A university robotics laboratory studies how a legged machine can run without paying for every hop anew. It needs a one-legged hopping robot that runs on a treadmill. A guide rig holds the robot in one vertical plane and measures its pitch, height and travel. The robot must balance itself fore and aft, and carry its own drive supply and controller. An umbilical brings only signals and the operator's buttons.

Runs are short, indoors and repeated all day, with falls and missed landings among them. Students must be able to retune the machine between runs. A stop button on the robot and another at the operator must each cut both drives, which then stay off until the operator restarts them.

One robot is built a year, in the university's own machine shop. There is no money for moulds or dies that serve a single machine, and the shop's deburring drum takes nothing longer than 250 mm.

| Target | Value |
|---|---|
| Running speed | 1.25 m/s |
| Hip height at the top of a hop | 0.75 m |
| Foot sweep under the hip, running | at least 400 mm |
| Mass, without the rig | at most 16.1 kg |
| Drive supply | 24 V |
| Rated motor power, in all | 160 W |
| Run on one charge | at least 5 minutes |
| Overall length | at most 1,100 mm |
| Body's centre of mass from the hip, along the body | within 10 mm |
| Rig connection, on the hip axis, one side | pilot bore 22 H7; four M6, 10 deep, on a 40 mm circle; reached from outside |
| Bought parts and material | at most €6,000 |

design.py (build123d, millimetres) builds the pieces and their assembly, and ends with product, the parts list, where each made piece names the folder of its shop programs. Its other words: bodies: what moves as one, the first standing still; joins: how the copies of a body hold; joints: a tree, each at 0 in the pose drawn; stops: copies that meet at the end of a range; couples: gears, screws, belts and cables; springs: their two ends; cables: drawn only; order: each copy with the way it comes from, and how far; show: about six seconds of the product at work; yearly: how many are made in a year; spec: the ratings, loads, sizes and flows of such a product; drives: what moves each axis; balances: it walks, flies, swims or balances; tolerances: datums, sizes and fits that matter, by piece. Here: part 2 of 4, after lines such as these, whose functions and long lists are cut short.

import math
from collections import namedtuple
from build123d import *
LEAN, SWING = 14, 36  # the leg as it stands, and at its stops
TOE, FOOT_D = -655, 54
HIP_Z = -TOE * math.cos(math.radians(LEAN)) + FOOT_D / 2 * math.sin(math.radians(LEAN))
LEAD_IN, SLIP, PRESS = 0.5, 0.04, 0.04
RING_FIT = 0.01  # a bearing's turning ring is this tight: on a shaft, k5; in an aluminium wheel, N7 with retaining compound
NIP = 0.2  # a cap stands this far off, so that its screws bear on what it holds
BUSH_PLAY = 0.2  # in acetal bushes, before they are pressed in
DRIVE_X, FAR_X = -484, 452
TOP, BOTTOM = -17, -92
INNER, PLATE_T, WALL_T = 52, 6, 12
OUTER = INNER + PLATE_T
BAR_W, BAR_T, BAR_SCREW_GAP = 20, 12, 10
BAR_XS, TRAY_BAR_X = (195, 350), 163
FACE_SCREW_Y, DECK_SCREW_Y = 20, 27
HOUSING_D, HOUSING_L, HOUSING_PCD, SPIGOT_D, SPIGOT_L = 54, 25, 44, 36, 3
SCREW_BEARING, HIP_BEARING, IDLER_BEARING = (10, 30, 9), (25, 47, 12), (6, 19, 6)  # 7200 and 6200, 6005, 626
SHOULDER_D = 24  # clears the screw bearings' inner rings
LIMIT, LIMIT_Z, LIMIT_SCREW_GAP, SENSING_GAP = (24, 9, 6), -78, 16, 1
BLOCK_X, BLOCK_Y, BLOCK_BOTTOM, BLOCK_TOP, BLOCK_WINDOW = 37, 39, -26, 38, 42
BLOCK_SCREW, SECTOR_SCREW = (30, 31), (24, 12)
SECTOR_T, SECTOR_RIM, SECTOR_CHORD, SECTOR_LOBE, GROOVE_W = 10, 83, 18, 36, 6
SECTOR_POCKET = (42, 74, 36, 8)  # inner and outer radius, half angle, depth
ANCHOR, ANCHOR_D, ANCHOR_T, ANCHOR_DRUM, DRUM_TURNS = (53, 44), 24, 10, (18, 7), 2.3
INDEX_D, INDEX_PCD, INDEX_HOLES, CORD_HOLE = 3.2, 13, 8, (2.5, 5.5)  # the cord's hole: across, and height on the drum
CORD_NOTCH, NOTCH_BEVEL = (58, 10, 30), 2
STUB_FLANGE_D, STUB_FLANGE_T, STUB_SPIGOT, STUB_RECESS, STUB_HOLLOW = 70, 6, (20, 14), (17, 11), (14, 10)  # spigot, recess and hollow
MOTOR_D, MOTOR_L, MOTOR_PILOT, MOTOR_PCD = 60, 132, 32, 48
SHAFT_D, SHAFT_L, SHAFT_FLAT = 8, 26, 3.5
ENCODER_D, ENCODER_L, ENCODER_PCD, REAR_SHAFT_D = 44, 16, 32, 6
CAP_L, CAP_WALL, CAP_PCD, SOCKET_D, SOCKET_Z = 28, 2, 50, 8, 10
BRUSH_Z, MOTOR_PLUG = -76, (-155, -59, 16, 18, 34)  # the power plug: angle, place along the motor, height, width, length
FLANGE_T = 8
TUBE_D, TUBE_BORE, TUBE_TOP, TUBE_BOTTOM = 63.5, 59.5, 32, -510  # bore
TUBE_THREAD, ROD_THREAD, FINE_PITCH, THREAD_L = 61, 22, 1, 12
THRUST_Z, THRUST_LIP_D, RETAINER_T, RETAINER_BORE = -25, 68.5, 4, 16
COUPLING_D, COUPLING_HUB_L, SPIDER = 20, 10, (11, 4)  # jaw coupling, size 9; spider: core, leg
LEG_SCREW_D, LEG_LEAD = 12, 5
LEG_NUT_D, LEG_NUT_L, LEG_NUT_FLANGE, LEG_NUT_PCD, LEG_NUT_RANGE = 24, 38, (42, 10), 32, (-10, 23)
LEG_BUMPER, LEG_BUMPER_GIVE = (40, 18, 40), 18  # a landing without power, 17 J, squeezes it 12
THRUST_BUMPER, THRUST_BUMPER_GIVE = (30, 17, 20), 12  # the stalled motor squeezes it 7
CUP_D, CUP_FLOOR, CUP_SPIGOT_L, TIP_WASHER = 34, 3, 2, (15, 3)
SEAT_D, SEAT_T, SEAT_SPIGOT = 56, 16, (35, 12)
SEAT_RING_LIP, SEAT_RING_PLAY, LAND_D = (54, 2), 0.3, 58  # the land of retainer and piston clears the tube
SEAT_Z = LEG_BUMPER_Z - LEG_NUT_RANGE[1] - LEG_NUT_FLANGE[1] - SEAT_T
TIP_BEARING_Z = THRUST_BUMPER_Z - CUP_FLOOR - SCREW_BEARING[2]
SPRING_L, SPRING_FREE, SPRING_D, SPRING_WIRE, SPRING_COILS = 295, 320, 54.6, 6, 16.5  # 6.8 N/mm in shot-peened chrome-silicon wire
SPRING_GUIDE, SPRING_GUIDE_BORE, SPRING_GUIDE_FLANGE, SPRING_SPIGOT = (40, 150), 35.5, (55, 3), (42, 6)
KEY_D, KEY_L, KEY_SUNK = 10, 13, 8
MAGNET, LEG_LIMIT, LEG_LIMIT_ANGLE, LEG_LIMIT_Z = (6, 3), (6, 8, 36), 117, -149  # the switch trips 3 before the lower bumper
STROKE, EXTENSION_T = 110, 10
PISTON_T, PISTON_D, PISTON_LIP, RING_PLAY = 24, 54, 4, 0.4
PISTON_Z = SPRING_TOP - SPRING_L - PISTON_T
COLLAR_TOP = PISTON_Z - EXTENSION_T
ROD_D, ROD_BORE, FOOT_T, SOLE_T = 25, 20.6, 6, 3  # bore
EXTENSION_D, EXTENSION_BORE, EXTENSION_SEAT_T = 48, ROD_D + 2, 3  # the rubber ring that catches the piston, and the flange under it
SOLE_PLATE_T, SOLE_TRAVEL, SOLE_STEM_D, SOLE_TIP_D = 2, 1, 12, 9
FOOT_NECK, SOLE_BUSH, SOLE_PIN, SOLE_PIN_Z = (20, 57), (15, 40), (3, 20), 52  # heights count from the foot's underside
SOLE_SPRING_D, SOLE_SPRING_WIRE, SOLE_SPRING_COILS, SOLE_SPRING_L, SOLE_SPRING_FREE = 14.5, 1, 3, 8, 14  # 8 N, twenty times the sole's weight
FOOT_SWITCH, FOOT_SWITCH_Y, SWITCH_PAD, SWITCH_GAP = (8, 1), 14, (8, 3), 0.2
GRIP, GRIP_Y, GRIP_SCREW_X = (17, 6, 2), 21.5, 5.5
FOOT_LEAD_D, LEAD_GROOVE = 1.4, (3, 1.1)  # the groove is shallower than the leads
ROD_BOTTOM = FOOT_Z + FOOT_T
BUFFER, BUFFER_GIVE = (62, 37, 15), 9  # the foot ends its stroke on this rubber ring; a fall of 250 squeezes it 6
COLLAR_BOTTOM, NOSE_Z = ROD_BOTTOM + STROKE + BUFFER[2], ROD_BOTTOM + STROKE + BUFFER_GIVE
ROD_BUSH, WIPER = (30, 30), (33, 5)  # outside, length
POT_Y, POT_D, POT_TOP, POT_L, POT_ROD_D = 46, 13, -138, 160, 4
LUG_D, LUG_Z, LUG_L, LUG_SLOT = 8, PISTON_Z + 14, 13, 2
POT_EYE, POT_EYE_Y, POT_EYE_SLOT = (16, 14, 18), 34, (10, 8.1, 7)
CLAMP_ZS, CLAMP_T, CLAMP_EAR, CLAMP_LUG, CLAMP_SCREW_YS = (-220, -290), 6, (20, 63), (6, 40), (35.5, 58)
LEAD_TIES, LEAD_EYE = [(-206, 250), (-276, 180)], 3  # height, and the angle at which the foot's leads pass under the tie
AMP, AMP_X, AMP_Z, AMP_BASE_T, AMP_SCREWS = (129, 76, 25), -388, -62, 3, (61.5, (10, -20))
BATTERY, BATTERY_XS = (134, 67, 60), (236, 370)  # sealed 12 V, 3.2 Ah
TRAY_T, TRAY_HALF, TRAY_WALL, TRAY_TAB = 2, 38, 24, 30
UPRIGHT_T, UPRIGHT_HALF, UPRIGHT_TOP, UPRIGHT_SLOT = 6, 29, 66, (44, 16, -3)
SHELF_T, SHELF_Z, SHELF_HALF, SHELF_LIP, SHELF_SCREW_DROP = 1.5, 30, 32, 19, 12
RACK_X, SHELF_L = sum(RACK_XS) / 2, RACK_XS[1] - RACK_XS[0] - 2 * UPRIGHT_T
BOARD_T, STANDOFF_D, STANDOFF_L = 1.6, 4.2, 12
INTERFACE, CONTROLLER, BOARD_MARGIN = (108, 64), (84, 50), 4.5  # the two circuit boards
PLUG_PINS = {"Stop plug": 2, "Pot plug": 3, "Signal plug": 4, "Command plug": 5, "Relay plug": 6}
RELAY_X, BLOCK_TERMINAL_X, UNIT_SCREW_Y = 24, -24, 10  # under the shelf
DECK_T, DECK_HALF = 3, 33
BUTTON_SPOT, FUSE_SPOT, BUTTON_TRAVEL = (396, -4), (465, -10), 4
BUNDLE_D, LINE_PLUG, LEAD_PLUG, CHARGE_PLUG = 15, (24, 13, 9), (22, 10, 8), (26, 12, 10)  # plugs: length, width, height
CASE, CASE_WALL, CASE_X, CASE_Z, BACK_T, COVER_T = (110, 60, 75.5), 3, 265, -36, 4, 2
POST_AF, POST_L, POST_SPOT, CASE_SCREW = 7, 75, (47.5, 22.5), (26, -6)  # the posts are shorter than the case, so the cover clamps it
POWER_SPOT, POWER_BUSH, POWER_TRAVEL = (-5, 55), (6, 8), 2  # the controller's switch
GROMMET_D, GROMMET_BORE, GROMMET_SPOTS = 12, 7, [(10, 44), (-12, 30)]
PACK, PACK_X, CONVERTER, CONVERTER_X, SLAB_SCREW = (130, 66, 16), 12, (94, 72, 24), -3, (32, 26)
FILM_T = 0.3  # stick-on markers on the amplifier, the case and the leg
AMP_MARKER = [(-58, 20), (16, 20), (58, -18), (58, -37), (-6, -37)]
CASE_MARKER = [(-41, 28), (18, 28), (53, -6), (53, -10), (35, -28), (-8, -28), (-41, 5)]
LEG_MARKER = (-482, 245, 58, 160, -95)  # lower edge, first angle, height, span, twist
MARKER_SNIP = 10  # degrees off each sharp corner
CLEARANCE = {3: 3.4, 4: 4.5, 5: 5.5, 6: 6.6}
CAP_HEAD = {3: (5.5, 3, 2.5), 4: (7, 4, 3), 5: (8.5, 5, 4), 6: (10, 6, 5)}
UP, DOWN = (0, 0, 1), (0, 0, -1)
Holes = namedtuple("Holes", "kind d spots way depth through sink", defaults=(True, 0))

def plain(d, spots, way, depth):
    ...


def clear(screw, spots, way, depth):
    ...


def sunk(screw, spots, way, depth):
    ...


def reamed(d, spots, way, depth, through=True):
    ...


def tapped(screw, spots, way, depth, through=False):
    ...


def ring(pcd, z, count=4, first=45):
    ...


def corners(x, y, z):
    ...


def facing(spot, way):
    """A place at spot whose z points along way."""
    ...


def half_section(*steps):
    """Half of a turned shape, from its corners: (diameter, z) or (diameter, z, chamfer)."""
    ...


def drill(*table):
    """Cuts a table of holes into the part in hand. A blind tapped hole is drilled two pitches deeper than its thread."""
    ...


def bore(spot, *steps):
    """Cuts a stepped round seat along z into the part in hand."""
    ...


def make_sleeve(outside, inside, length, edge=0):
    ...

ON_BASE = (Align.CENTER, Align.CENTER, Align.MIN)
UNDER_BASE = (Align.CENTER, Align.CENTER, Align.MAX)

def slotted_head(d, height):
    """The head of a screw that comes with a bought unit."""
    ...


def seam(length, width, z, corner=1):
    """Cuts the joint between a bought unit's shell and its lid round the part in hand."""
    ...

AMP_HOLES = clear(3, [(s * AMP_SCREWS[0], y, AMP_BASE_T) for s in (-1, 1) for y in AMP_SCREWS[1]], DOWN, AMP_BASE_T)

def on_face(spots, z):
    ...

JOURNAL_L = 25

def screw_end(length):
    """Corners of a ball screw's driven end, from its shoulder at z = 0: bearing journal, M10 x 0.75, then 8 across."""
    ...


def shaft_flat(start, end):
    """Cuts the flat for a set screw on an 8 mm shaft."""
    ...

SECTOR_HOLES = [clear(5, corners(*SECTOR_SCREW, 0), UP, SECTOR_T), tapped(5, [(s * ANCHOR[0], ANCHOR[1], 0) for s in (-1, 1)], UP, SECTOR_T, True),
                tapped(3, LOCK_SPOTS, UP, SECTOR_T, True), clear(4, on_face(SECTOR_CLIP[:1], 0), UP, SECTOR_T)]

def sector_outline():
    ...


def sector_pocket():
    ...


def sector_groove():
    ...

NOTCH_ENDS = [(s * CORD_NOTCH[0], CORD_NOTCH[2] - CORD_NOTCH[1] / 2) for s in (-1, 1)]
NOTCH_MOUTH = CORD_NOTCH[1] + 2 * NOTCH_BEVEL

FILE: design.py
def make_sector():
    """Hip pulley. Two spliced cords lie side by side in its polished groove, and come round its ends and over the notches' bevels to the anchors."""
    with BuildPart() as sector:
        extrude(sector_outline(), SECTOR_T, dir=UP)
        extrude(sector_pocket(), SECTOR_POCKET[3], dir=UP, mode=Mode.SUBTRACT)
        extrude(Pos(0, 0, (SECTOR_T - GROOVE_W) / 2) * sector_groove(), GROOVE_W, dir=UP, mode=Mode.SUBTRACT)
        Hole(STUB_SPIGOT[0] / 2)
        for end in NOTCH_ENDS:
            bore(end, (NOTCH_MOUTH - 2 * (NOTCH_BEVEL + 1), SECTOR_T - NOTCH_BEVEL - 1), (NOTCH_MOUTH, SECTOR_T))
        drill(*SECTOR_HOLES)
    return sector.part


ANCHOR_HOLES = [plain(INDEX_D, ring(INDEX_PCD, ANCHOR_T, INDEX_HOLES, 0), DOWN, ANCHOR_T), plain(CORD_HOLE[0], [(0, ANCHOR_DRUM[0] / 2, CORD_HOLE[1])], (0, -1, 0), 1.5)]


def make_cord_anchor():
    """The cord's tensioner: a drum for 220 of cord, whose end passes into one of the holes and is stopped there. A pin spanner winds the spring up from slack,
    which takes 145; the lock screw holds it in steps of 4, or 7 N, and the middle screw clamps it."""
    with BuildPart() as anchor:
        revolve(half_section((CLEARANCE[5], 0), (ANCHOR_DRUM[0], 0), ANCHOR_DRUM, (ANCHOR_D, ANCHOR_DRUM[1], LEAD_IN), (ANCHOR_D, ANCHOR_T, LEAD_IN), (CLEARANCE[5], ANCHOR_T)), Axis.Z)
        drill(*ANCHOR_HOLES)
    return anchor.part


BLOCK_FACE = BLOCK_TOP - NIP
BLOCK_TOP_HOLES = tapped(5, corners(*BLOCK_SCREW, BLOCK_FACE), DOWN, 14)
BLOCK_SIDE_HOLES = [tapped(5, [(x, s * BLOCK_Y, z) for x, z, _ in corners(*SECTOR_SCREW, 0)], (0, -s, 0), 10.5) for s in (-1, 1)]
BLOCK_AXLE_HOLE = reamed(STUB_SPIGOT[0], [(0, -BLOCK_Y, 0)], (0, 1, 0), 2 * BLOCK_Y)
BLOCK_BORE, BLOCK_RECESS = TUBE_D + 0.2, THRUST_LIP_D + 0.5


def make_hip_block():
    """The motor flange clamps the thrust housing's lip in its recess, with the tube's slots turned to the rear."""
    with BuildPart() as block:
        with BuildSketch(Plane.XY.offset(BLOCK_BOTTOM)):
            RectangleRounded(2 * BLOCK_X, 2 * BLOCK_Y, 5)
        extrude(amount=BLOCK_FACE - BLOCK_BOTTOM)
        bore((0, 0), (BLOCK_BORE, BLOCK_BOTTOM), (BLOCK_BORE, TUBE_TOP), (BLOCK_RECESS, TUBE_TOP), (BLOCK_RECESS, BLOCK_FACE - LEAD_IN), (BLOCK_RECESS + 2 * LEAD_IN, BLOCK_FACE))
        Cylinder(BLOCK_WINDOW / 2, 3 * BLOCK_X, rotation=(0, 90, 0), mode=Mode.SUBTRACT)
        drill(BLOCK_TOP_HOLES, BLOCK_AXLE_HOLE, *BLOCK_SIDE_HOLES)
    return block.part


# ---------------------------------------------------------------- motors: the face is z = 0, the shaft points up
MOTOR_HOLES = [tapped(4, ring(MOTOR_PCD, 0), DOWN, 10), tapped(3, ring(ENCODER_PCD, -MOTOR_L - 2, 2, 90), UP, 7), tapped(3, ring(CAP_PCD, -MOTOR_L - 2, 2, 90), UP, 8)]


def make_motor_stator():
    with BuildPart() as stator:
        revolve(half_section((SHAFT_D + 0.1, 3), (MOTOR_PILOT - SLIP, 3, LEAD_IN), (MOTOR_PILOT - SLIP, 0), (MOTOR_D, 0, LEAD_IN), (MOTOR_D, -12), (MOTOR_D - 1, -12.5),
                             (MOTOR_D, -13), (MOTOR_D, -98), (MOTOR_D - 1, -98.5), (MOTOR_D, -99), (MOTOR_D, -MOTOR_L, LEAD_IN), (MOTOR_D - 2 * CAP_WALL - 0.1, -MOTOR_L),
                             (MOTOR_D - 2 * CAP_WALL - 0.1, -MOTOR_L - 2, LEAD_IN), (SHAFT_D + 0.1, -MOTOR_L - 2), (SHAFT_D + 0.1, -110), (41, -110), (41, -15), (SHAFT_D + 0.1, -15)), Axis.Z)
        with Locations((MOTOR_D / 2, 0, BRUSH_Z)):
            Box(12, 18, 12)
        angle, z, height, width, length = MOTOR_PLUG
        with Locations(Rot(0, 0, angle) * Pos(MOTOR_D / 2 - 2, 0, z)):
            Box(height + 2, width, length, align=(Align.MIN, Align.CENTER, Align.CENTER))
        fillet(stator.edges(Select.LAST).filter_by(Axis.Z).sort_by(lambda edge: math.hypot(edge.center().X, edge.center().Y))[-2:], 3)
        drill(*MOTOR_HOLES)
    return stator.part


def make_motor_rotor():
    rear = -MOTOR_L - 2
    with BuildPart() as rotor:
        revolve(half_section((0, SHAFT_L), (SHAFT_D, SHAFT_L, LEAD_IN), (SHAFT_D, -15), (14, -15), (14, -19), (40, -19, 2), (40, -92, 2), (20, -92), (20, -110),
                             (SHAFT_D, -110), (SHAFT_D, rear - 1), (REAR_SHAFT_D, rear - 1), (REAR_SHAFT_D, rear - 13, LEAD_IN), (0, rear - 13)), Axis.Z)
        shaft_flat(SHAFT_L - 15, SHAFT_L)
    return rotor.part


ENCODER_HOLES = clear(3, ring(ENCODER_PCD, ENCODER_L, 2, 90), DOWN, ENCODER_L)


def make_encoder():
    with BuildPart() as encoder:
        revolve(half_section((13, 0), (ENCODER_D, 0), (ENCODER_D, ENCODER_L, 1), (0, ENCODER_L), (0, 14), (30, 14), (30, 1), (13, 1)), Axis.Z)
        with BuildSketch(Plane.XY.offset(1)):
            with Locations(*ring(ENCODER_PCD, 0, 2, 90)):
                Circle(4)
        extrude(amount=13)
        drill(ENCODER_HOLES, plain(SOCKET_D, [(ENCODER_D / 2, 0, SOCKET_Z - 2)], (-1, 0, 0), 5.5))
    return encoder.part


def make_code_wheel():
    with BuildPart() as wheel:
        revolve(half_section((REAR_SHAFT_D, 1), (12, 1), (12, 9), (23, 9), (23, 9.6), (12, 9.6), (12, 13), (REAR_SHAFT_D, 13)), Axis.Z)
    return wheel.part


def make_encoder_plug():
    """Keyed right-angle plug; it enters along -x. A screw holds the two halves of its hood."""
    with BuildPart() as plug:
        with BuildSketch(Plane.YZ.offset(ENCODER_D / 2 - 6)):
            Circle((SOCKET_D + PRESS) / 2)
        extrude(amount=16)
        with BuildSketch(Plane.XZ) as hood:
            Polygon((32, -7), (41, -7), (47, 30), (32, 30), align=None)
            fillet(hood.vertices(), 1.5)
        extrude(amount=8, both=True)
        with Locations(*[facing((39, 8 * s, 20), (0, s, 0)) for s in (-1, 1)]):
            add(slotted_head(6, 1))
    return plug.part


CAP_HOLES = [clear(3, ring(CAP_PCD, CAP_L, 2, 90), DOWN, 3), plain(SOCKET_D + 2, [(MOTOR_D / 2, 0, SOCKET_Z)], (-1, 0, 0), CAP_WALL + 1)]


def make_encoder_cap():
    inside = MOTOR_D - 2 * CAP_WALL
    with BuildPart() as cap:
        revolve(half_section((inside, 0, 0.3), (MOTOR_D, 0, 0.3), (MOTOR_D, CAP_L, LEAD_IN), (0, CAP_L), (0, CAP_L - 3), (inside, CAP_L - 3)), Axis.Z)
        drill(*CAP_HOLES)
    return cap.part


def make_tie(round_d, width):
    with BuildPart() as tie:
        with BuildSketch():
            Circle(round_d / 2 + 1.2)
            with Locations((-round_d / 2 - 2, 0)):
                Rectangle(5, 6)
            Circle(round_d / 2, mode=Mode.SUBTRACT)
        extrude(amount=width / 2, both=True)
    return tie.part


def make_lead_tie():
    """Drawn tight round the tube and over the foot's leads, which lie at +x."""
    over = (TUBE_D + LEAD_EYE) / 2 - 0.1
    with BuildPart() as tie:
        add(Rot(0, 0, -120) * make_tie(TUBE_D, 3))
        with Locations((over, 0)):
            Cylinder(LEAD_EYE / 2 + 1.2, 3)
            Hole(LEAD_EYE / 2)
        Hole(TUBE_D / 2)
    return tie.part


# ---------------------------------------------------------------- leg: its tube, thrust housing and collar are drawn in the leg's own heights
FLANGE_HOLES = [clear(5, corners(*BLOCK_SCREW, FLANGE_T), DOWN, FLANGE_T), sunk(4, ring(MOTOR_PCD, 0), UP, FLANGE_T),
                tapped(4, [(BLOCK_X, 0, FLANGE_T / 2)], (-1, 0, 0), 8)]


def make_motor_flange():
    with BuildPart() as flange:
        with BuildSketch():
            RectangleRounded(2 * BLOCK_X, 2 * BLOCK_Y, 5)
        extrude(amount=FLANGE_T)
        bore((0, 0), (MOTOR_PILOT, 0), (MOTOR_PILOT, FLANGE_T - LEAD_IN), (MOTOR_PILOT + 2 * LEAD_IN, FLANGE_T))
        drill(*FLANGE_HOLES)
    return flange.part


TUBE_PILOT, THREAD_RELIEF = TUBE_BORE - 0.3, 2
THRUST_WAIST = (36, THRUST_Z + 6, TUBE_TOP - THREAD_L)
RETAINER_PCD = 48
THRUST_HOLES = [plain(10, ring(46, BLOCK_TOP, 8, 22.5), DOWN, BLOCK_TOP - THRUST_WAIST[2]),
                tapped(4, ring(RETAINER_PCD, THRUST_Z + NIP), UP, THRUST_WAIST[1] - THRUST_Z - NIP, True)]


def make_thrust_housing():
    """A spool that screws into the tube. The holes in its upper rim lighten it and take a pin spanner."""
    _, seat, width = SCREW_BEARING
    waist, low, high = THRUST_WAIST
    with BuildPart() as housing:
        revolve(half_section((seat, THRUST_Z + NIP, LEAD_IN), (TUBE_PILOT, THRUST_Z + NIP, 1), (TUBE_PILOT, low), (waist, low), (waist, high), (TUBE_THREAD, high, 1),
                             (TUBE_THREAD, TUBE_TOP - THREAD_RELIEF), (TUBE_PILOT, TUBE_TOP - THREAD_RELIEF), (TUBE_PILOT, TUBE_TOP),
                             (THRUST_LIP_D, TUBE_TOP, 0.3), (THRUST_LIP_D, BLOCK_TOP, LEAD_IN),
                             (MOTOR_PILOT - SLIP, BLOCK_TOP), (MOTOR_PILOT - SLIP, BLOCK_TOP + SPIGOT_L, LEAD_IN), (SHOULDER_D + 1, BLOCK_TOP + SPIGOT_L, LEAD_IN),
                             (SHOULDER_D + 1, THRUST_Z + 2 * width), (seat, THRUST_Z + 2 * width)), Axis.Z)
        drill(*THRUST_HOLES)
    return housing.part


RETAINER_HOLES = clear(4, ring(RETAINER_PCD, -RETAINER_T), UP, RETAINER_T)


def make_retainer():
    """Clamps the outer rings of the bearing pair, and backs the bumper that catches the nut when the spring drives it back."""
    with BuildPart() as retainer:
        revolve(half_section((RETAINER_BORE, -RETAINER_T), (LAND_D, -RETAINER_T, 0.3), (LAND_D, 0, 0.3), (SHOULDER_D, 0), (SHOULDER_D, -1), (RETAINER_BORE, -1)), Axis.Z)
        drill(RETAINER_HOLES)
    return retainer.part


def make_leg_bumper():
    return make_sleeve(*LEG_BUMPER)


def make_thrust_bumper():
    """Sits round the screw's tip, so that nut and seat meet it on the axis, with the whole nut still on the screw. Its bore stays off the screw as it bulges."""
    return make_sleeve(*THRUST_BUMPER)


def make_bumper_cup():
    """Carries the thrust bumper on the outer ring of a bearing that takes thrust downward: the rubber stands still with the nut, and the screw turns on inside it."""
    seat, mouth, inside = SCREW_BEARING[1] - RING_FIT, -CUP_FLOOR - SCREW_BEARING[2], LEG_SCREW_D + 2
    with BuildPart() as cup:
        revolve(half_section((seat, mouth, LEAD_IN), (CUP_D, mouth, 0.3), (CUP_D, 0, LEAD_IN), (THRUST_BUMPER[1], 0), (THRUST_BUMPER[1], CUP_SPIGOT_L, LEAD_IN), (inside, CUP_SPIGOT_L),
                             (inside, 1 - CUP_FLOOR), (SHOULDER_D, 1 - CUP_FLOOR), (SHOULDER_D, -CUP_FLOOR), (seat, -CUP_FLOOR)), Axis.Z)
    return cup.part


def make_tip_washer():
    """Clamps the tip bearing's inner ring."""
    return make_sleeve(TIP_WASHER[0], CLEARANCE[6], TIP_WASHER[1])


COUPLING_HOLES = tapped(4, [(COUPLING_D / 2, 0, COUPLING_HUB_L / 2)], (-1, 0, 0), 6.5, True)


def spider_outline():
    core, leg = SPIDER
    with BuildSketch() as outline:
        Rectangle(COUPLING_D, leg)
        Rectangle(leg, COUPLING_D)
        Circle(core / 2)
    return outline.sketch


def make_coupling_hub():
    with BuildPart() as hub:
        revolve(half_section((SHAFT_D, 0, 0.3), (COUPLING_D, 0, LEAD_IN), (COUPLING_D, COUPLING_HUB_L), (SHAFT_D, COUPLING_HUB_L)), Axis.Z)
        with BuildSketch(Plane.XY.offset(COUPLING_HUB_L)):
            with PolarLocations(0, 2):
                Rectangle(COUPLING_D, COUPLING_D, align=Align.MIN)
            Circle(COUPLING_D / 2, mode=Mode.INTERSECT)
            add(spider_outline(), mode=Mode.SUBTRACT)
        extrude(amount=COUPLING_HUB_L - 1)
        drill(COUPLING_HOLES)
    return hub.part


def make_coupling_spider():
    with BuildPart() as spider:
        with BuildSketch():
            add(spider_outline())
            Circle(COUPLING_D / 2, mode=Mode.INTERSECT)
            Circle(SHAFT_D / 2 + 0.2, mode=Mode.SUBTRACT)
        extrude(amount=COUPLING_HUB_L)
    return spider.part


LEG_SCREW_TIP = TIP_BEARING_Z + NIP - THRUST_Z
TIP_HOLES = tapped(6, [(0, 0, LEG_SCREW_TIP)], UP, 12)


def make_leg_ball_screw():
    journal, shoulder, nose = SCREW_BEARING[0], TIP_BEARING_Z + SCREW_BEARING[2] - THRUST_Z, JOURNAL_L + COUPLING_HUB_L
    with BuildPart() as screw:
        revolve(half_section((0, LEG_SCREW_TIP), (journal, LEG_SCREW_TIP, LEAD_IN), (journal, shoulder), (LEG_SCREW_D, shoulder), (LEG_SCREW_D, -6), (15, -6), (15, 0), *screw_end(nose)), Axis.Z)
        shaft_flat(JOURNAL_L + 1, nose)
        drill(TIP_HOLES)
    return screw.part


LEG_NUT_HOLES = clear(4, ring(LEG_NUT_PCD, LEG_NUT_FLANGE[1] - 4.5), DOWN, LEG_NUT_FLANGE[1] - 4.5)


def make_leg_ball_nut():
    """Its screws are sunk, so the bumper has the whole flange."""
    flange, thick = LEG_NUT_FLANGE
    low = thick - LEG_NUT_L
    with BuildPart() as nut:
        revolve(half_section((LEG_SCREW_D + 0.1, low), (LEG_NUT_D - SLIP, low, 1), (LEG_NUT_D - SLIP, 0), (flange, 0, LEAD_IN), (flange, thick, LEAD_IN), (LEG_SCREW_D + 0.1, thick)), Axis.Z)
        with Locations(*LEG_NUT_HOLES.spots):
            Cylinder(3.75, thick, align=ON_BASE, mode=Mode.SUBTRACT)
        drill(LEG_NUT_HOLES)
    return nut.part


KEY_FLOOR = SEAT_D / 2 - KEY_SUNK
LEG_LIMIT_WAY = Vector(1, 0, 0).rotate(Axis.Z, LEG_LIMIT_ANGLE)
MAGNET_HOLE = Holes("drill", MAGNET[0] + 0.1, [tuple(LEG_LIMIT_WAY * (SEAT_D / 2) + Vector(0, 0, SEAT_T / 2))], tuple(-LEG_LIMIT_WAY), MAGNET[1] + 0.2, False)
SEAT_HOLES = [MAGNET_HOLE, tapped(4, ring(LEG_NUT_PCD, SEAT_T), DOWN, 12), tapped(4, [(0, KEY_FLOOR, SEAT_T / 2)], (0, -1, 0), KEY_FLOOR - LEG_NUT_D / 2, True),
              plain(5, ring(RETAINER_PCD, SEAT_T), DOWN, SEAT_T)]


def make_spring_seat():
    """The four plain holes let a driver through to the retainer's screws."""
    spigot, depth = SEAT_SPIGOT
    with BuildPart() as seat:
        revolve(half_section((LEG_NUT_D, -depth, LEAD_IN), (spigot, -depth, LEAD_IN), (spigot, 0), (SEAT_D, 0, LEAD_IN), (SEAT_D, SEAT_T, LEAD_IN), (LEG_NUT_D, SEAT_T, LEAD_IN)), Axis.Z)
        with Locations(facing((0, KEY_FLOOR, SEAT_T / 2), (0, 1, 0))):
            Cylinder(KEY_D / 2, KEY_SUNK, align=ON_BASE, mode=Mode.SUBTRACT)
        drill(*SEAT_HOLES)
    return seat.part


SEAT_RING_HOLES = plain(KEY_D + 0.5, [(0, TUBE_BORE / 2, SEAT_T / 2)], (0, -1, 0), 3)


def make_seat_ring():
    """Guides the seat in the tube, so that the spring's side force goes there and not into the ball nut. It covers the magnet, and the key passes through it."""
    inside, outside, (lip, thick) = SEAT_D - 2 * PRESS, TUBE_BORE - SEAT_RING_PLAY, SEAT_RING_LIP
    with BuildPart() as band:
        revolve(half_section((inside, 0, 0.3), (outside, 0, LEAD_IN), (outside, SEAT_T + thick, LEAD_IN), (lip, SEAT_T + thick), (lip, SEAT_T), (inside, SEAT_T)), Axis.Z)
        drill(SEAT_RING_HOLES)
    return band.part


KEY_HOLES = clear(4, [(0, 0, KEY_L)], DOWN, KEY_L)


def make_nut_key():
    """Takes the nut's torque only: it never reaches the ends of its slot."""
    return make_sleeve(KEY_D - SLIP, KEY_HOLES.d, KEY_L, 0.3)


def make_leg_spring():
    """Its ends are closed, and ground flat and square: it pushes within 1 of the axis, which is 0.7 N m on the ball nut."""
    return make_sleeve(SPRING_D, SPRING_D - 2 * SPRING_WIRE, SPRING_L)


def make_spring_guide():
    """Hangs inside the coils and keeps them off the tube: the 148 below it are too short to buckle. The spring holds its flange against the seat."""
    (outside, length), (flange, thick), (spigot, height) = SPRING_GUIDE, SPRING_GUIDE_FLANGE, SPRING_SPIGOT
    inside = SPRING_GUIDE_BORE
    with BuildPart() as guide:
        revolve(half_section((inside, -length), (outside - 2, -length), (outside, 6 - length), (outside, -thick - height - 2), (spigot, -thick - height), (spigot, -thick),
                             (flange, -thick), (flange, 0, 0.3), (inside, 0, LEAD_IN)), Axis.Z)
    return guide.part


def make_leg_limit_switch():
    """Feels the seat's magnet through the tube: it ends the thrust, and gives the encoder its zero. Its band is at z = 0."""
    with BuildPart() as switch:
        Cylinder(TUBE_D / 2 + 0.8, 6, align=ON_BASE)
        with Locations((TUBE_D / 2 - 1, 0)):
            Box(LEG_LIMIT[0] + 1, *LEG_LIMIT[1:], align=(Align.MIN, Align.CENTER, Align.MIN))
        Hole(TUBE_D / 2)
    return switch.part


KEY_Z = SEAT_Z + SEAT_T / 2
KEY_RUN, LUG_RUN = (LEG_NUT_RANGE[0] - THRUST_BUMPER_GIVE, LEG_NUT_RANGE[1] + LEG_BUMPER_GIVE), (-4, STROKE + BUFFER_GIVE + 1)
# The tube's slots: centre, length over all, width
TUBE_SLOTS = [(z + sum(run) / 2, run[1] - run[0] + d, d + 0.2) for z, run, d in ((KEY_Z, KEY_RUN, KEY_D), (LUG_Z, LUG_RUN, LUG_D))]


def make_leg_tube():
    core, run = TUBE_THREAD - 1.1 * FINE_PITCH, THREAD_L + 2
    with BuildPart() as tube:
        revolve(half_section((TUBE_THREAD, TUBE_BOTTOM), (TUBE_D, TUBE_BOTTOM, 0.3), (TUBE_D, TUBE_TOP, 0.3), (TUBE_THREAD, TUBE_TOP), (TUBE_THREAD, TUBE_TOP - run),
                             (core, TUBE_TOP - run), (core, TUBE_TOP - run - 3), (TUBE_BORE, TUBE_TOP - run - 3), (TUBE_BORE, TUBE_BOTTOM + run + 3),
                             (core, TUBE_BOTTOM + run + 3), (core, TUBE_BOTTOM + run), (TUBE_THREAD, TUBE_BOTTOM + run)), Axis.Z)
        with BuildSketch(Plane.XZ):
            for z, length, width in TUBE_SLOTS:
                with Locations((0, z)):
                    SlotOverall(length, width, rotation=90)
        extrude(amount=-TUBE_D, mode=Mode.SUBTRACT)
    return tube.part


def rod_spigot(face, way):
    """Corners of an M22 x 1 spigot with its relief, from the face outward."""
    relief = ROD_THREAD - 2
    return [(relief, face), (relief, face + way * THREAD_RELIEF), (ROD_THREAD, face + way * THREAD_RELIEF), (ROD_THREAD, face + way * THREAD_L, 0.8)]


PISTON_HOLES = tapped(6, [(0, PISTON_D / 2, LUG_Z - PISTON_Z)], (0, -1, 0), 9, True)


def make_piston():
    spigot, height = SPRING_SPIGOT
    with BuildPart() as piston:
        revolve(half_section((14, -THREAD_L), *rod_spigot(0, -1)[::-1], (LAND_D, 0, LEAD_IN), (LAND_D, PISTON_LIP), (PISTON_D, PISTON_LIP), (PISTON_D, PISTON_T, LEAD_IN),
                             (spigot, PISTON_T), (spigot, PISTON_T + height, 1), (37, PISTON_T + height, LEAD_IN), (37, 6), (14, 6)), Axis.Z)
        drill(PISTON_HOLES)
    return piston.part


RING_HOLES = plain(LUG_D + 0.2, [(0, TUBE_BORE / 2, LUG_Z - PISTON_Z - PISTON_LIP)], (0, -1, 0), 4)


def make_piston_ring():
    length = PISTON_T - PISTON_LIP
    with BuildPart() as band:
        revolve(half_section((PISTON_D - 2 * PRESS, 0, LEAD_IN), (TUBE_BORE - RING_PLAY, 0, LEAD_IN), (TUBE_BORE - RING_PLAY, length, LEAD_IN), (PISTON_D - 2 * PRESS, length, LEAD_IN)), Axis.Z)
        drill(RING_HOLES)
    return band.part


def make_lug_pin(slotted=True):
    """Runs in the tube's long slot. A screwdriver draws it tight on its shoulder, at any angle."""
    with BuildPart() as pin:
        revolve(half_section((0, -9), (6, -9, 0.8), (6, -THREAD_RELIEF), (4.5, -THREAD_RELIEF), (4.5, 0), (LUG_D, 0), (LUG_D, LUG_L, LEAD_IN), (0, LUG_L)), Axis.Z)
        if slotted:
            with Locations((0, 0, LUG_L)):
                Box(LUG_SLOT, LUG_D + 2, LUG_SLOT, align=UNDER_BASE, mode=Mode.SUBTRACT)
    return pin.part


POT_EYE_HOLES = tapped(4, [(0, POT_EYE[1] / 2, POT_Y - POT_EYE_Y)], (0, -1, 0), POT_EYE[1], True)


def make_pot_eye():
    """Follows the lug pin along the leg, and floats 1 on it both other ways, so that the potentiometer takes no side load."""
    with BuildPart() as eye:
        Box(*POT_EYE, align=ON_BASE)
        with BuildSketch():
            SlotOverall(*POT_EYE_SLOT[:2])
        extrude(amount=POT_EYE_SLOT[2], mode=Mode.SUBTRACT)
        drill(POT_EYE_HOLES)
    return eye.part


ROD_L, ROD_THREAD_L = PISTON_Z - ROD_BOTTOM, THREAD_L + 2


def make_lower_rod():
    """Ground to 25 h7."""
    core, run = ROD_THREAD - 1.1 * FINE_PITCH, ROD_THREAD_L
    with BuildPart() as rod:
        revolve(half_section((ROD_THREAD, 0), (ROD_D, 0, 0.4), (ROD_D, ROD_L, 0.4), (ROD_THREAD, ROD_L), (ROD_THREAD, ROD_L - run), (core, ROD_L - run), (core, ROD_L - run - 3),
                             (ROD_BORE, ROD_L - run - 3), (ROD_BORE, run + 3), (core, run + 3), (core, run), (ROD_THREAD, run)), Axis.Z)
    return rod.part


COLLAR_SLEEVE_D = 35
COLLAR_HOLES = plain(8, ring(48, COLLAR_BOTTOM, 4, 0), UP, TUBE_BOTTOM + THREAD_L - COLLAR_BOTTOM)


def make_collar():
    """Its holes take a pin spanner. Its sleeve keeps ring and bush apart and carries the extension stop on a flange; its nose centres the buffer."""
    wiper_top, thread_top, sleeve_top = NOSE_Z + WIPER[1], TUBE_BOTTOM + THREAD_L, COLLAR_TOP - EXTENSION_SEAT_T
    with BuildPart() as collar:
        revolve(half_section((WIPER[0], NOSE_Z, LEAD_IN), (BUFFER[1], NOSE_Z, LEAD_IN), (BUFFER[1], COLLAR_BOTTOM), (TUBE_D, COLLAR_BOTTOM, LEAD_IN),
                             (TUBE_D, TUBE_BOTTOM, 0.3), (TUBE_PILOT, TUBE_BOTTOM), (TUBE_PILOT, TUBE_BOTTOM + THREAD_RELIEF),
                             (TUBE_THREAD, TUBE_BOTTOM + THREAD_RELIEF), (TUBE_THREAD, thread_top, 0.8), (COLLAR_SLEEVE_D, thread_top),
                             (COLLAR_SLEEVE_D, sleeve_top), (EXTENSION_D, sleeve_top), (EXTENSION_D, COLLAR_TOP, 0.3), (EXTENSION_BORE, COLLAR_TOP),
                             (EXTENSION_BORE, wiper_top + ROD_BUSH[1]), (ROD_BUSH[0], wiper_top + ROD_BUSH[1]), (ROD_BUSH[0], wiper_top, LEAD_IN), (WIPER[0], wiper_top)), Axis.Z)
        drill(COLLAR_HOLES)
    return collar.part


def make_rod_bush():
    return make_sleeve(ROD_BUSH[0] + 2 * PRESS, ROD_D + BUSH_PLAY, ROD_BUSH[1], LEAD_IN)


def make_rod_wiper():
    """Its steel case, pressed into the collar, keeps the bush in."""
    return make_sleeve(WIPER[0] + 2 * PRESS, ROD_D, WIPER[1])


def make_extension_stop():
    return make_sleeve(EXTENSION_D, EXTENSION_BORE, EXTENSION_T)


def make_foot_buffer():
    return make_sleeve(*BUFFER)


SOLE_BUSH_Z = SOLE_SPRING_L - SOLE_TRAVEL
SOLE_BUSH_TOP = SOLE_BUSH_Z + SOLE_BUSH[1]
FOOT_POCKET = SWITCH_PAD[1] - SOLE_TRAVEL + SWITCH_GAP + FOOT_SWITCH[1]
# Slots in the foot's underside for the switch, the cord grip and the leads: the centres of both ends, width, depth
FOOT_SLOTS = [((0, FOOT_SWITCH_Y), (0, FOOT_D / 2), FOOT_SWITCH[0] + 1, FOOT_POCKET), ((-GRIP_SCREW_X, GRIP_Y), (GRIP_SCREW_X, GRIP_Y), GRIP[1] + 0.5, FOOT_POCKET),
              ((0, FOOT_SWITCH_Y + FOOT_SWITCH[0] / 2), (0, FOOT_D / 2), LEAD_GROOVE[0], FOOT_POCKET + LEAD_GROOVE[1])]

FOOT_HOLES = [sunk(3, [(s * GRIP_SCREW_X, GRIP_Y, FOOT_T) for s in (-1, 1)], DOWN, FOOT_T - FOOT_POCKET),
              reamed(SOLE_PIN[0] - 0.03, [(FOOT_NECK[0] / 2, 0, SOLE_PIN_Z)], (-1, 0, 0), FOOT_NECK[0])]


def make_foot():
    """Its underside is the sole plate's stop, and takes the whole landing; the switch lies sunk in it. Its neck holds the stem's bush, up inside the rod."""
    (neck, top), seat, above = FOOT_NECK, SOLE_BUSH[0], SOLE_STEM_D + 1
    with BuildPart() as foot:
        revolve(half_section((seat, 0, LEAD_IN), (FOOT_D, 0, 0.3), (FOOT_D, FOOT_T, 1), *rod_spigot(FOOT_T, 1), (neck, FOOT_T + THREAD_L), (neck, top, LEAD_IN),
                             (above, top), (above, SOLE_BUSH_TOP), (seat, SOLE_BUSH_TOP)), Axis.Z)
        for a, b, width, depth in FOOT_SLOTS:
            with BuildSketch():
                SlotCenterPoint((Vector(a) + Vector(b)) / 2, b, width)
            extrude(amount=depth, mode=Mode.SUBTRACT)
        drill(*FOOT_HOLES)
    return foot.part


def make_sole_bush():
    """Long enough for a landing on the sole's edge: the stem would lock only from a friction of 0.74."""
    return make_sleeve(SOLE_BUSH[0] + 2 * PRESS, SOLE_STEM_D + BUSH_PLAY, SOLE_BUSH[1], LEAD_IN)


def make_sole_spring():
    return make_sleeve(SOLE_SPRING_D, SOLE_SPRING_D - 2 * SOLE_SPRING_WIRE, SOLE_SPRING_L)


SOLE_RISE = SOLE_PLATE_T + SOLE_TRAVEL
SOLE_SLOT_W = SOLE_PIN[0] + 0.1
SOLE_SLOT_ZS = [SOLE_RISE + SOLE_PIN_Z - (SOLE_SLOT_W - SOLE_PIN[0]) / 2 - drop for drop in (0, SOLE_TRAVEL + 0.5)]


def make_sole_plate():
    """A touch anywhere on the sole lifts it against the foot. The pin in its slot keeps it in, and keeps it from turning."""
    step, top = SOLE_RISE + SOLE_BUSH_TOP + 1, SOLE_RISE + FOOT_NECK[1] - SOLE_TRAVEL
    with BuildPart() as plate:
        revolve(half_section((0, 0), (FOOT_D, 0), (FOOT_D, SOLE_PLATE_T, 0.3), (SOLE_STEM_D, SOLE_PLATE_T), (SOLE_STEM_D, step, LEAD_IN), (SOLE_TIP_D, step),
                             (SOLE_TIP_D, top, LEAD_IN), (0, top)), Axis.Z)
        with BuildSketch(Plane.YZ):
            SlotCenterPoint((0, sum(SOLE_SLOT_ZS) / 2), (0, SOLE_SLOT_ZS[0]), SOLE_SLOT_W)
        extrude(amount=SOLE_TIP_D, both=True, mode=Mode.SUBTRACT)
    return plate.part


def make_switch_pad():
    """Cellular polyurethane. It closes the switch at half of the sole's travel, and presses it with 7 N at most."""
    return make_disc(*SWITCH_PAD)


GRIP_HOLES = tapped(3, [(s * GRIP_SCREW_X, 0, GRIP[2]) for s in (-1, 1)], DOWN, GRIP[2], True)


def make_cord_grip():
    """Clamps the switch's leads in their groove."""
    with BuildPart() as grip:
        with BuildSketch():
            SlotOverall(*GRIP[:2])
        extrude(amount=GRIP[2])
        drill(GRIP_HOLES)
    return grip.part


def make_disc(d, thick):
    with BuildPart() as disc:
        Cylinder(d / 2, thick, align=ON_BASE)
    return disc.part


def make_sole():
    return make_disc(FOOT_D, SOLE_T)


CLAMP_SLIT = 2
CLAMP_HALF = CLAMP_EAR[0] / 2
CLAMP_HOLES = [clear(3, [(CLAMP_HALF + CLAMP_SLIT + CLAMP_LUG[0], CLAMP_SCREW_YS[0], CLAMP_T / 2)], (-1, 0, 0), CLAMP_LUG[0]),
               clear(3, [(CLAMP_HALF, CLAMP_SCREW_YS[1], CLAMP_T / 2)], (-1, 0, 0), CLAMP_HALF - CLAMP_SLIT / 2),
               tapped(3, [(CLAMP_HALF, CLAMP_SCREW_YS[0], CLAMP_T / 2)], (-1, 0, 0), 10),
               tapped(3, [(-CLAMP_HALF, CLAMP_SCREW_YS[1], CLAMP_T / 2)], (1, 0, 0), CLAMP_HALF - CLAMP_SLIT / 2, True)]


def make_pot_clamp():
    """Tube and potentiometer each have a slit and a screw of their own."""
    with BuildPart() as clamp:
        with BuildSketch() as outline:
            Circle(TUBE_D / 2 + 2.5)
            Rectangle(*CLAMP_EAR, align=(Align.CENTER, Align.MIN))
            Rectangle(CLAMP_HALF + CLAMP_SLIT + CLAMP_LUG[0], CLAMP_LUG[1], align=Align.MIN)
            fillet(outline.vertices().filter_by(lambda v: v.X < 0 < v.Y < TUBE_D * 0.6), 5)
            Circle(TUBE_D / 2, mode=Mode.SUBTRACT)
            with Locations((CLAMP_HALF, 0)):
                Rectangle(CLAMP_SLIT, CLAMP_EAR[1], align=Align.MIN, mode=Mode.SUBTRACT)
            with Locations((0, POT_Y)):
                Circle(POT_D / 2, mode=Mode.SUBTRACT)
                Rectangle(CLAMP_SLIT, CLAMP_EAR[1], align=(Align.CENTER, Align.MIN), mode=Mode.SUBTRACT)
        extrude(amount=CLAMP_T)
        drill(*CLAMP_HOLES)
    return clamp.part


def make_leg_pot():
    with BuildPart() as pot:
        revolve(half_section((0, 0), (POT_D, 0, 1), (POT_D, -POT_L, 1), (POT_ROD_D + 0.1, -POT_L), (POT_ROD_D + 0.1, -10), (0, -10)), Axis.Z)
    return pot.part


POT_ROD_L, POT_ROD_END = POT_TOP - POT_L - LUG_Z + 24, -POT_EYE[1] / 2 - 5


def make_leg_pot_rod():
    with BuildPart() as rod:
        revolve(half_section((0, POT_ROD_END), (POT_ROD_D, POT_ROD_END, 0.4), (POT_ROD_D, POT_ROD_L), (0, POT_ROD_L)), Axis.Z)
    return rod.part


def fan(first, last):
    """Corners of a wedge about the leg's axis, between two angles."""
    return [(0, 0), *[Vector(TUBE_D, 0).rotate(Axis.Z, first + (last - first) * k / 4) for k in range(5)]]


def make_leg_marker():
    height, span, twist = LEG_MARKER[2:]
    with BuildSketch() as arc:
        Circle(TUBE_D / 2 + FILM_T)
        Circle(TUBE_D / 2, mode=Mode.SUBTRACT)
        Polygon(*fan(0, span), align=None, mode=Mode.INTERSECT)
    with BuildPart() as marker:
        add(Solid.extrude_linear_with_rotation(arc.face(), (0, 0, 0), (0, 0, height), twist))
        with BuildSketch():
            Polygon(*fan(twist + MARKER_SNIP, span - MARKER_SNIP), align=None)
        extrude(amount=height + 1, both=True, mode=Mode.INTERSECT)
    return marker.part


def make_marker(outline):
    with BuildPart() as marker:
        with BuildSketch():
            Polygon(*outline[::-1], align=None)
        extrude(amount=FILM_T, dir=UP)
    return marker.part


def make_amp_marker():
    return make_marker(AMP_MARKER)


def make_case_marker():
    return make_marker(CASE_MARKER)


# ---------------------------------------------------------------- electrics
AMP_TERMINAL_XS, AMP_TERMINAL_Y = (-52, -44, -36, -28, -20), 22
AMP_PLUG, AMP_SOCKET = (26, 18, 13), (AMP[0] / 2 - 6, -22, 17)


def make_amplifier():
    """PWM servo amplifier: a cover on a base plate, with five screw terminals in its upper edge and a signal socket in its end."""
    length, width, height = AMP
    with BuildPart() as amp:
        Box(length - 12, width, height, align=ON_BASE)
        fillet(amp.edges().filter_by(Axis.Y).group_by(Axis.Z)[-1], 0.5)
        seam(length - 12, width, AMP_BASE_T)
        Box(length, width, AMP_BASE_T, align=ON_BASE)
        with Locations((0, AMP_TERMINAL_Y, 10)):
            Box(length - 16, width, height, align=(Align.CENTER, Align.MIN, Align.MIN), mode=Mode.SUBTRACT)
        with Locations(*[(x, AMP_TERMINAL_Y, 10) for x in AMP_TERMINAL_XS]):
            Box(6, 10, 13, align=(Align.CENTER, Align.MIN, Align.MIN))
            add(Pos(0, 5, 13) * slotted_head(4.5, 1.5))
        with Locations(AMP_SOCKET):
            Box(12, 14, 8, mode=Mode.SUBTRACT)
        drill(AMP_HOLES)
    return amp.part


def make_amp_plug():
    with BuildPart() as plug:
        Box(*AMP_PLUG, align=(Align.MIN, Align.CENTER, Align.CENTER))
        chamfer(plug.edges().filter_by(Axis.Z).group_by(Axis.X)[-1], 5)
        Box(12, 14 + PRESS, 8 + PRESS)
    return plug.part


BATTERY_TAB = (55, 22, 6)


def make_battery():
    with BuildPart() as battery:
        with BuildSketch():
            RectangleRounded(*BATTERY[:2], 3)
        extrude(amount=BATTERY[2])
        with Locations(*[(BATTERY_TAB[0], s * BATTERY_TAB[1], BATTERY[2]) for s in (-1, 1)]):
            Box(8, 6, BATTERY_TAB[2], align=ON_BASE)
    return battery.part


PAD_T = 4.5  # foam, squeezed to 3: one over each battery and one at their end take up their tolerance


def make_battery_pad():
    with BuildPart() as pad:
        with BuildSketch():
            RectangleRounded(BAR_W - 2, 50, 2)
        extrude(amount=PAD_T)
    return pad.part


def channel(width, height, thick):
    """A folded U, open upward, with its underside on y = 0 and an inside radius of one thickness."""
    with BuildSketch() as outside:
        Rectangle(width, height, align=(Align.CENTER, Align.MIN))
        fillet(outside.vertices().group_by(Axis.Y)[0], 2 * thick)
    with BuildSketch() as inside:
        with Locations((0, thick)):
            Rectangle(width - 2 * thick, height, align=(Align.CENTER, Align.MIN))
        fillet(inside.vertices().group_by(Axis.Y)[0], thick)
    return outside.sketch - inside.sketch


TRAY_XS = (TRAY_BAR_X, FAR_X - WALL_T / 2)
TRAY_L = TRAY_XS[1] - TRAY_XS[0]
TRAY_WALL_L = TRAY_L - WALL_T - 4
TRAY_HOLES = clear(4, corners(TRAY_L / 2, FACE_SCREW_Y, 0), UP, TRAY_T)


def make_battery_tray():
    with BuildPart() as tray:
        extrude(Plane.YZ * channel(2 * TRAY_HALF, TRAY_WALL, TRAY_T), TRAY_WALL_L / 2, both=True)
        Box(TRAY_L + WALL_T, 2 * TRAY_TAB, TRAY_T, align=ON_BASE)
        drill(TRAY_HOLES)
    return tray.part


UPRIGHT_HOLES = [clear(4, [(s * FACE_SCREW_Y, z, UPRIGHT_T) for s in (-1, 1)], DOWN, UPRIGHT_T) for z in (TOP - BAR_T / 2, SHELF_Z - SHELF_SCREW_DROP)]


def make_upright():
    with BuildPart() as upright:
        with BuildSketch() as outline:
            with Locations((-UPRIGHT_HALF, TOP - BAR_T - 2)):
                Rectangle(2 * UPRIGHT_HALF, UPRIGHT_TOP - TOP + BAR_T + 2, align=Align.MIN)
            fillet(outline.vertices(), 3)
            with Locations((0, UPRIGHT_SLOT[2])):
                SlotOverall(*UPRIGHT_SLOT[:2], mode=Mode.SUBTRACT)
        extrude(amount=UPRIGHT_T)
        drill(*UPRIGHT_HOLES)
    return upright.part


def board_holes(size):
    return [(x, y) for x, y, _ in corners(size[0] / 2 - BOARD_MARGIN, size[1] / 2 - BOARD_MARGIN, 0)]


SHELF_STANDOFFS = plain(STANDOFF_D, on_face(board_holes(INTERFACE), 0), UP, SHELF_T)
SHELF_UNIT_HOLES = clear(3, [(x, s * UNIT_SCREW_Y, 0) for x in (RELAY_X, BLOCK_TERMINAL_X) for s in (-1, 1)], UP, SHELF_T)
SHELF_LIP_HOLES = [clear(4, [(end * SHELF_L / 2, s * FACE_SCREW_Y, SHELF_SCREW_DROP) for s in (-1, 1)], (-end, 0, 0), SHELF_T) for end in (-1, 1)]


def make_shelf():
    """Drawn lips up, as it is folded."""
    with BuildPart() as shelf:
        extrude(Plane.XZ * channel(SHELF_L, SHELF_LIP, SHELF_T), SHELF_HALF, both=True)
        drill(SHELF_STANDOFFS, SHELF_UNIT_HOLES, *SHELF_LIP_HOLES)
    return shelf.part


def make_board(size):
    with BuildPart() as board:
        with BuildSketch():
            Rectangle(*size)
            with Locations(*board_holes(size)):
                Circle(1.6, mode=Mode.SUBTRACT)
        extrude(amount=BOARD_T)
    return board.part


def make_interface_board():
    return make_board(INTERFACE)


def make_controller_board():
    return make_board(CONTROLLER)


PLUG_H = 16


def make_plug(length, width):
    """A board header with its keyed plug in it."""
    with BuildPart() as plug:
        Box(length, width, PLUG_H, align=ON_BASE)
        with Locations((0, width / 2, 4)):
            Box(4, 2, 8, align=ON_BASE)
    return plug.part


def make_lead_plug(kind):
    """One row of pins at 2.54; ribs on the plug key it to a header of its own length."""
    return make_plug(2.5 * PLUG_PINS[kind] + 1, 5)


UNIT_HOLES = tapped(3, [(0, s * UNIT_SCREW_Y, 0) for s in (-1, 1)], UP, 7)


def make_box_unit(length, width, height, posts=0):
    """A bought unit on two screws, with a row of terminals on top."""
    with BuildPart() as unit:
        Box(length, width, height, align=ON_BASE)
        fillet(unit.edges().filter_by(Axis.Z), 3)
        if posts:
            with Locations((0, 0, height)):
                with GridLocations(1, width / posts, 1, posts):
                    Box(8, width / posts - 2, 4, align=ON_BASE)
        drill(UNIT_HOLES)
    return unit.part


DECK_XS = (BAR_XS[1] - 6, FUSE_SPOT[0] + 12)
DECK_HOLES = [clear(4, [(x, s * DECK_SCREW_Y, DECK_T) for x in (BAR_XS[1], FAR_X - WALL_T / 2) for s in (-1, 1)], DOWN, DECK_T),
              clear(3, [(x, y + s * UNIT_SCREW_Y, 0) for x, y in (BUTTON_SPOT, FUSE_SPOT) for s in (-1, 1)], UP, DECK_T)]


def make_deck():
    with BuildPart() as deck:
        with BuildSketch():
            with Locations((sum(DECK_XS) / 2, 0)):
                RectangleRounded(DECK_XS[1] - DECK_XS[0], 2 * DECK_HALF, 2)
        extrude(amount=DECK_T)
        drill(*DECK_HOLES)
    return deck.part


def make_stop_switch():
    with BuildPart() as switch:
        revolve(half_section((0, 0), (36, 0), (36, 12, 1), (12.1, 12), (12.1, 4), (0, 4)), Axis.Z)
        drill(UNIT_HOLES)
    return switch.part


def make_stop_button():
    under = 12 + BUTTON_TRAVEL
    with BuildPart() as button:
        revolve(half_section((0, 4 + BUTTON_TRAVEL), (12, 4 + BUTTON_TRAVEL), (12, under), (44, under), (44, under + 13), (0, under + 13)), Axis.Z)
        fillet(button.edges().sort_by(Axis.Z)[-1], 6)
    return button.part


POST_SPOTS = [(x, y) for x, y, _ in corners(*POST_SPOT, 0)]
BACK_CUT_HOLES = clear(5, [(s * CASE_SCREW[0], CASE_SCREW[1], BACK_T) for s in (-1, 1)], DOWN, BACK_T)
BACK_HOLES = [tapped(4, on_face(POST_SPOTS, BACK_T), DOWN, BACK_T, True), plain(STANDOFF_D, on_face(board_holes(CONTROLLER), BACK_T), DOWN, BACK_T)]
COVER_HOLES = clear(4, on_face(POST_SPOTS, COVER_T), DOWN, COVER_T)


def make_case_plate(thick, *holes):
    with BuildPart() as plate:
        with BuildSketch():
            RectangleRounded(*CASE[:2], 1)
        extrude(amount=thick)
        drill(*holes)
    return plate.part


def make_case_back():
    return make_case_plate(BACK_T, BACK_CUT_HOLES, *BACK_HOLES)


def make_case_cover():
    return make_case_plate(COVER_T, COVER_HOLES)


SLAB_SPOTS = [(x + CONVERTER_X, z + CASE[2] / 2) for x, z, _ in corners(*SLAB_SCREW, 0)]
CASE_HOLES = [*[tapped(3, [(x, s * CASE[1] / 2, z) for x, z in SLAB_SPOTS], (0, -s, 0), CASE_WALL, True) for s in (-1, 1)],
              plain(GROMMET_D, [(-CASE[0] / 2, y, z) for y, z in GROMMET_SPOTS], (1, 0, 0), CASE_WALL),
              plain(POWER_BUSH[0] + 0.2, [(CASE[0] / 2, *POWER_SPOT)], (-1, 0, 0), CASE_WALL)]


def make_case():
    """A length of rectangular tube, held between back and cover by four posts."""
    with BuildPart() as case:
        with BuildSketch():
            Rectangle(*CASE[:2])
            Rectangle(CASE[0] - 2 * CASE_WALL, CASE[1] - 2 * CASE_WALL, mode=Mode.SUBTRACT)
        extrude(amount=CASE[2])
        drill(*CASE_HOLES)
    return case.part


POST_HOLES = tapped(4, [(0, 0, POST_L)], DOWN, 10)


def make_case_post():
    with BuildPart() as post:
        with BuildSketch():
            RegularPolygon(POST_AF / 2, 6, major_radius=False)
        extrude(amount=POST_L)
        Cylinder(2, BACK_T, align=UNDER_BASE)
        drill(POST_HOLES)
    return post.part


def make_power_switch():
    """The wall's inner face is z = 0."""
    bush, length = POWER_BUSH
    with BuildPart() as switch:
        revolve(half_section((0, -14), (10, -14), (10, 0), (bush, 0), (bush, length, 0.4), (3.1, length), (3.1, 0), (0, 0)), Axis.Z)
    return switch.part


def make_power_button():
    with BuildPart() as button:
        revolve(half_section((0, POWER_TRAVEL), (3, POWER_TRAVEL), (3, POWER_BUSH[1] + 2 * POWER_TRAVEL, LEAD_IN), (0, POWER_BUSH[1] + 2 * POWER_TRAVEL)), Axis.Z)
    return button.part


def make_grommet():
    with BuildPart() as grommet:
        revolve(half_section((GROMMET_BORE, -2), (16, -2, LEAD_IN), (16, 0), (GROMMET_D, 0), (GROMMET_D, CASE_WALL), (GROMMET_D + 1.5, CASE_WALL), (GROMMET_D - 1, CASE_WALL + 2), (GROMMET_BORE, CASE_WALL + 2)), Axis.Z)
    return grommet.part


SLAB_FOOT, SLAB_LID = 9, 4


def make_slab(size, screws_x):
    """A flat potted unit on four sunk screws."""
    spots = [(x + screws_x, y) for x, y, _ in corners(*SLAB_SCREW, 0)]
    with BuildPart() as slab:
        Box(*size, align=ON_BASE)
        fillet(slab.edges().filter_by(Axis.Z), 3)
        fillet(slab.edges().group_by(Axis.Z)[-1], 1)
        seam(*size[:2], size[2] - SLAB_LID, 3)
        with Locations(*on_face(spots, size[2])):
            CounterBoreHole(CLEARANCE[3] / 2, 3, size[2] - SLAB_FOOT)
    return slab.part


def make_cable_clip(inside, drop, thick, width):
    with BuildPart() as clip:
        with BuildSketch(Plane.YZ):
            with Locations((-drop, inside / 2 + thick)):
                Circle(inside / 2 + thick)
            with Locations((-drop, 0)):
                Rectangle(drop + width / 2, 2 * thick, align=Align.MIN)
            with Locations((-drop, inside / 2 + thick)):
                Circle(inside / 2, mode=Mode.SUBTRACT)
        extrude(amount=width / 2, both=True)
        drill(clear(4, [(0, 0, 2 * thick)], DOWN, 2 * thick))
    return clip.part


def make_line_plug(length, width, height):
    """A latching plug and socket in a lead, which runs along z."""
    with BuildPart() as plug:
        Box(height, width, length)
        fillet(plug.edges().filter_by(Axis.Z), 1.5)
        Box(height + 2, width / 3, length / 3)
    return plug.part


def make_charge_socket():
    """Four shrouded contacts; the lead enters at z = 0."""
    length, width, height = CHARGE_PLUG
    with BuildPart() as socket:
        Box(height, width, length, align=ON_BASE)
        fillet(socket.edges().filter_by(Axis.Z), 1)
        with Locations(*corners(height / 4.5, width / 4.5, length)):
            Box(3, 3, 9, align=UNDER_BASE, mode=Mode.SUBTRACT)
    return socket.part


LIMIT_HOLES = clear(3, [(s * LIMIT_SCREW_GAP / 2, 0, LIMIT[2] / 2) for s in (-1, 1)], DOWN, LIMIT[2] / 2)


def make_limit_switch():
    """Senses the yoke without touching it; its screws are sunk."""
    with BuildPart() as switch:
        Box(*LIMIT, align=ON_BASE)
        with Locations(*LIMIT_HOLES.spots):
            Cylinder(3, LIMIT[2], align=ON_BASE, mode=Mode.SUBTRACT)
        drill(LIMIT_HOLES)
    return switch.part


# ---------------------------------------------------------------- standard parts
def hex_socket(across, top, depth):
    with BuildSketch(Plane.XY.offset(top)) as socket:
        RegularPolygon(across / 2, 6, major_radius=False)
    return Solid.extrude(socket.face(), (0, 0, -depth))


def make_screw(d, length, head, key, top):
    with BuildPart() as screw:
        revolve(half_section((0, -length), (d, -length, 0.12 * d), *head, (0, top)), Axis.Z)
        add(hex_socket(key, top, 0.4 * d), mode=Mode.SUBTRACT)
    return screw.part


def make_cap_screw(d, length):
    across, height, key = CAP_HEAD[d]
    return make_screw(d, length, [(d, 0), (across, 0), (across, height, 0.08 * d)], key, height)


def make_button_screw(d, length):
    return make_screw(d, length, [(d, 0), (1.9 * d, 0), (1.9 * d, 0.08 * d), (1.7 * d, 0.24 * d), (1.3 * d, 0.43 * d), (0.8 * d, 0.55 * d)], CAP_HEAD[d][2] - 0.5 - 0.5 * (d > 4), 0.55 * d)


def make_sunk_screw(d, length):
    return make_screw(d, length, [(d, -0.62 * d), (2.24 * d, 0)], 0.6 * d, 0)


def make_set_screw(d, length):
    return make_screw(d, length, [(d, 0)], d / 2, 0)


def make_nut(d, across, height):
    with BuildPart() as nut:
        with BuildSketch():
            RegularPolygon(across / 2, 6, major_radius=False)
        extrude(amount=height)
        revolve(half_section((d, 0), (across, 0), (across * 1.2, across * 0.06), (across * 1.2, height - across * 0.06), (across, height), (d, height)), Axis.Z, mode=Mode.INTERSECT)
    return nut.part


def make_hex_screw(d, length, across, height):
    with BuildPart() as screw:
        add(make_nut(d, across, height))
        revolve(half_section((0, -length), (d, -length, 0.12 * d), (d, height), (0, height)), Axis.Z)
    return screw.part


def make_nylon_nut(d, across, height, over_all):
    with BuildPart() as nut:
        add(make_nut(d, across, height))
        revolve(half_section((d, height), (across - 0.4, height), (across - 0.4, over_all, LEAD_IN), (d, over_all)), Axis.Z)
    return nut.part


def make_dowel(d, length):
    with BuildPart() as dowel:
        revolve(half_section((0, 0), (d, 0, 0.3), (d, length, 0.3), (0, length)), Axis.Z)
    return dowel.part


def make_rings(bearing):
    """Inner and outer ring of a ball bearing."""
    inside, outside, width = bearing
    between = inside + 0.32 * (outside - inside)
    with BuildPart() as outer:
        revolve(half_section((between + 0.1, 0), (outside, 0, 0.3), (outside, width, 0.3), (between + 0.1, width)), Axis.Z)
    return make_sleeve(between, inside, width), outer.part


# ---------------------------------------------------------------- places
BEAM = Pos(0, 0, HIP_Z)
LEG = BEAM * Rot(0, LEAN, 0)
NEAR, FAR = Plane.XZ.location, Rot(0, 0, 180) * Plane.XZ.location  # z points outward from the beam
SIDES = (NEAR, FAR)


def across(x):
    """A plate square to the beam, with its face toward the motor at x."""
    return BEAM * Plane.YZ.offset(x).location


def seats(frame, *table, lift=0):
    """The screws that go into a table of holes."""
    return [frame * facing(spot, [-k for k in row.way]) * Pos(0, 0, lift) for row in table for spot in row.spots]


def on_side(side, spots, y=OUTER):
    """Places on the near (-1) or far (1) side plate, pointing outward."""
    return [BEAM * facing((x, side * y, z), (0, side, 0)) for x, z in spots]


def both_sides(spots, y=OUTER):
    return on_side(-1, spots, y) + on_side(1, spots, y)
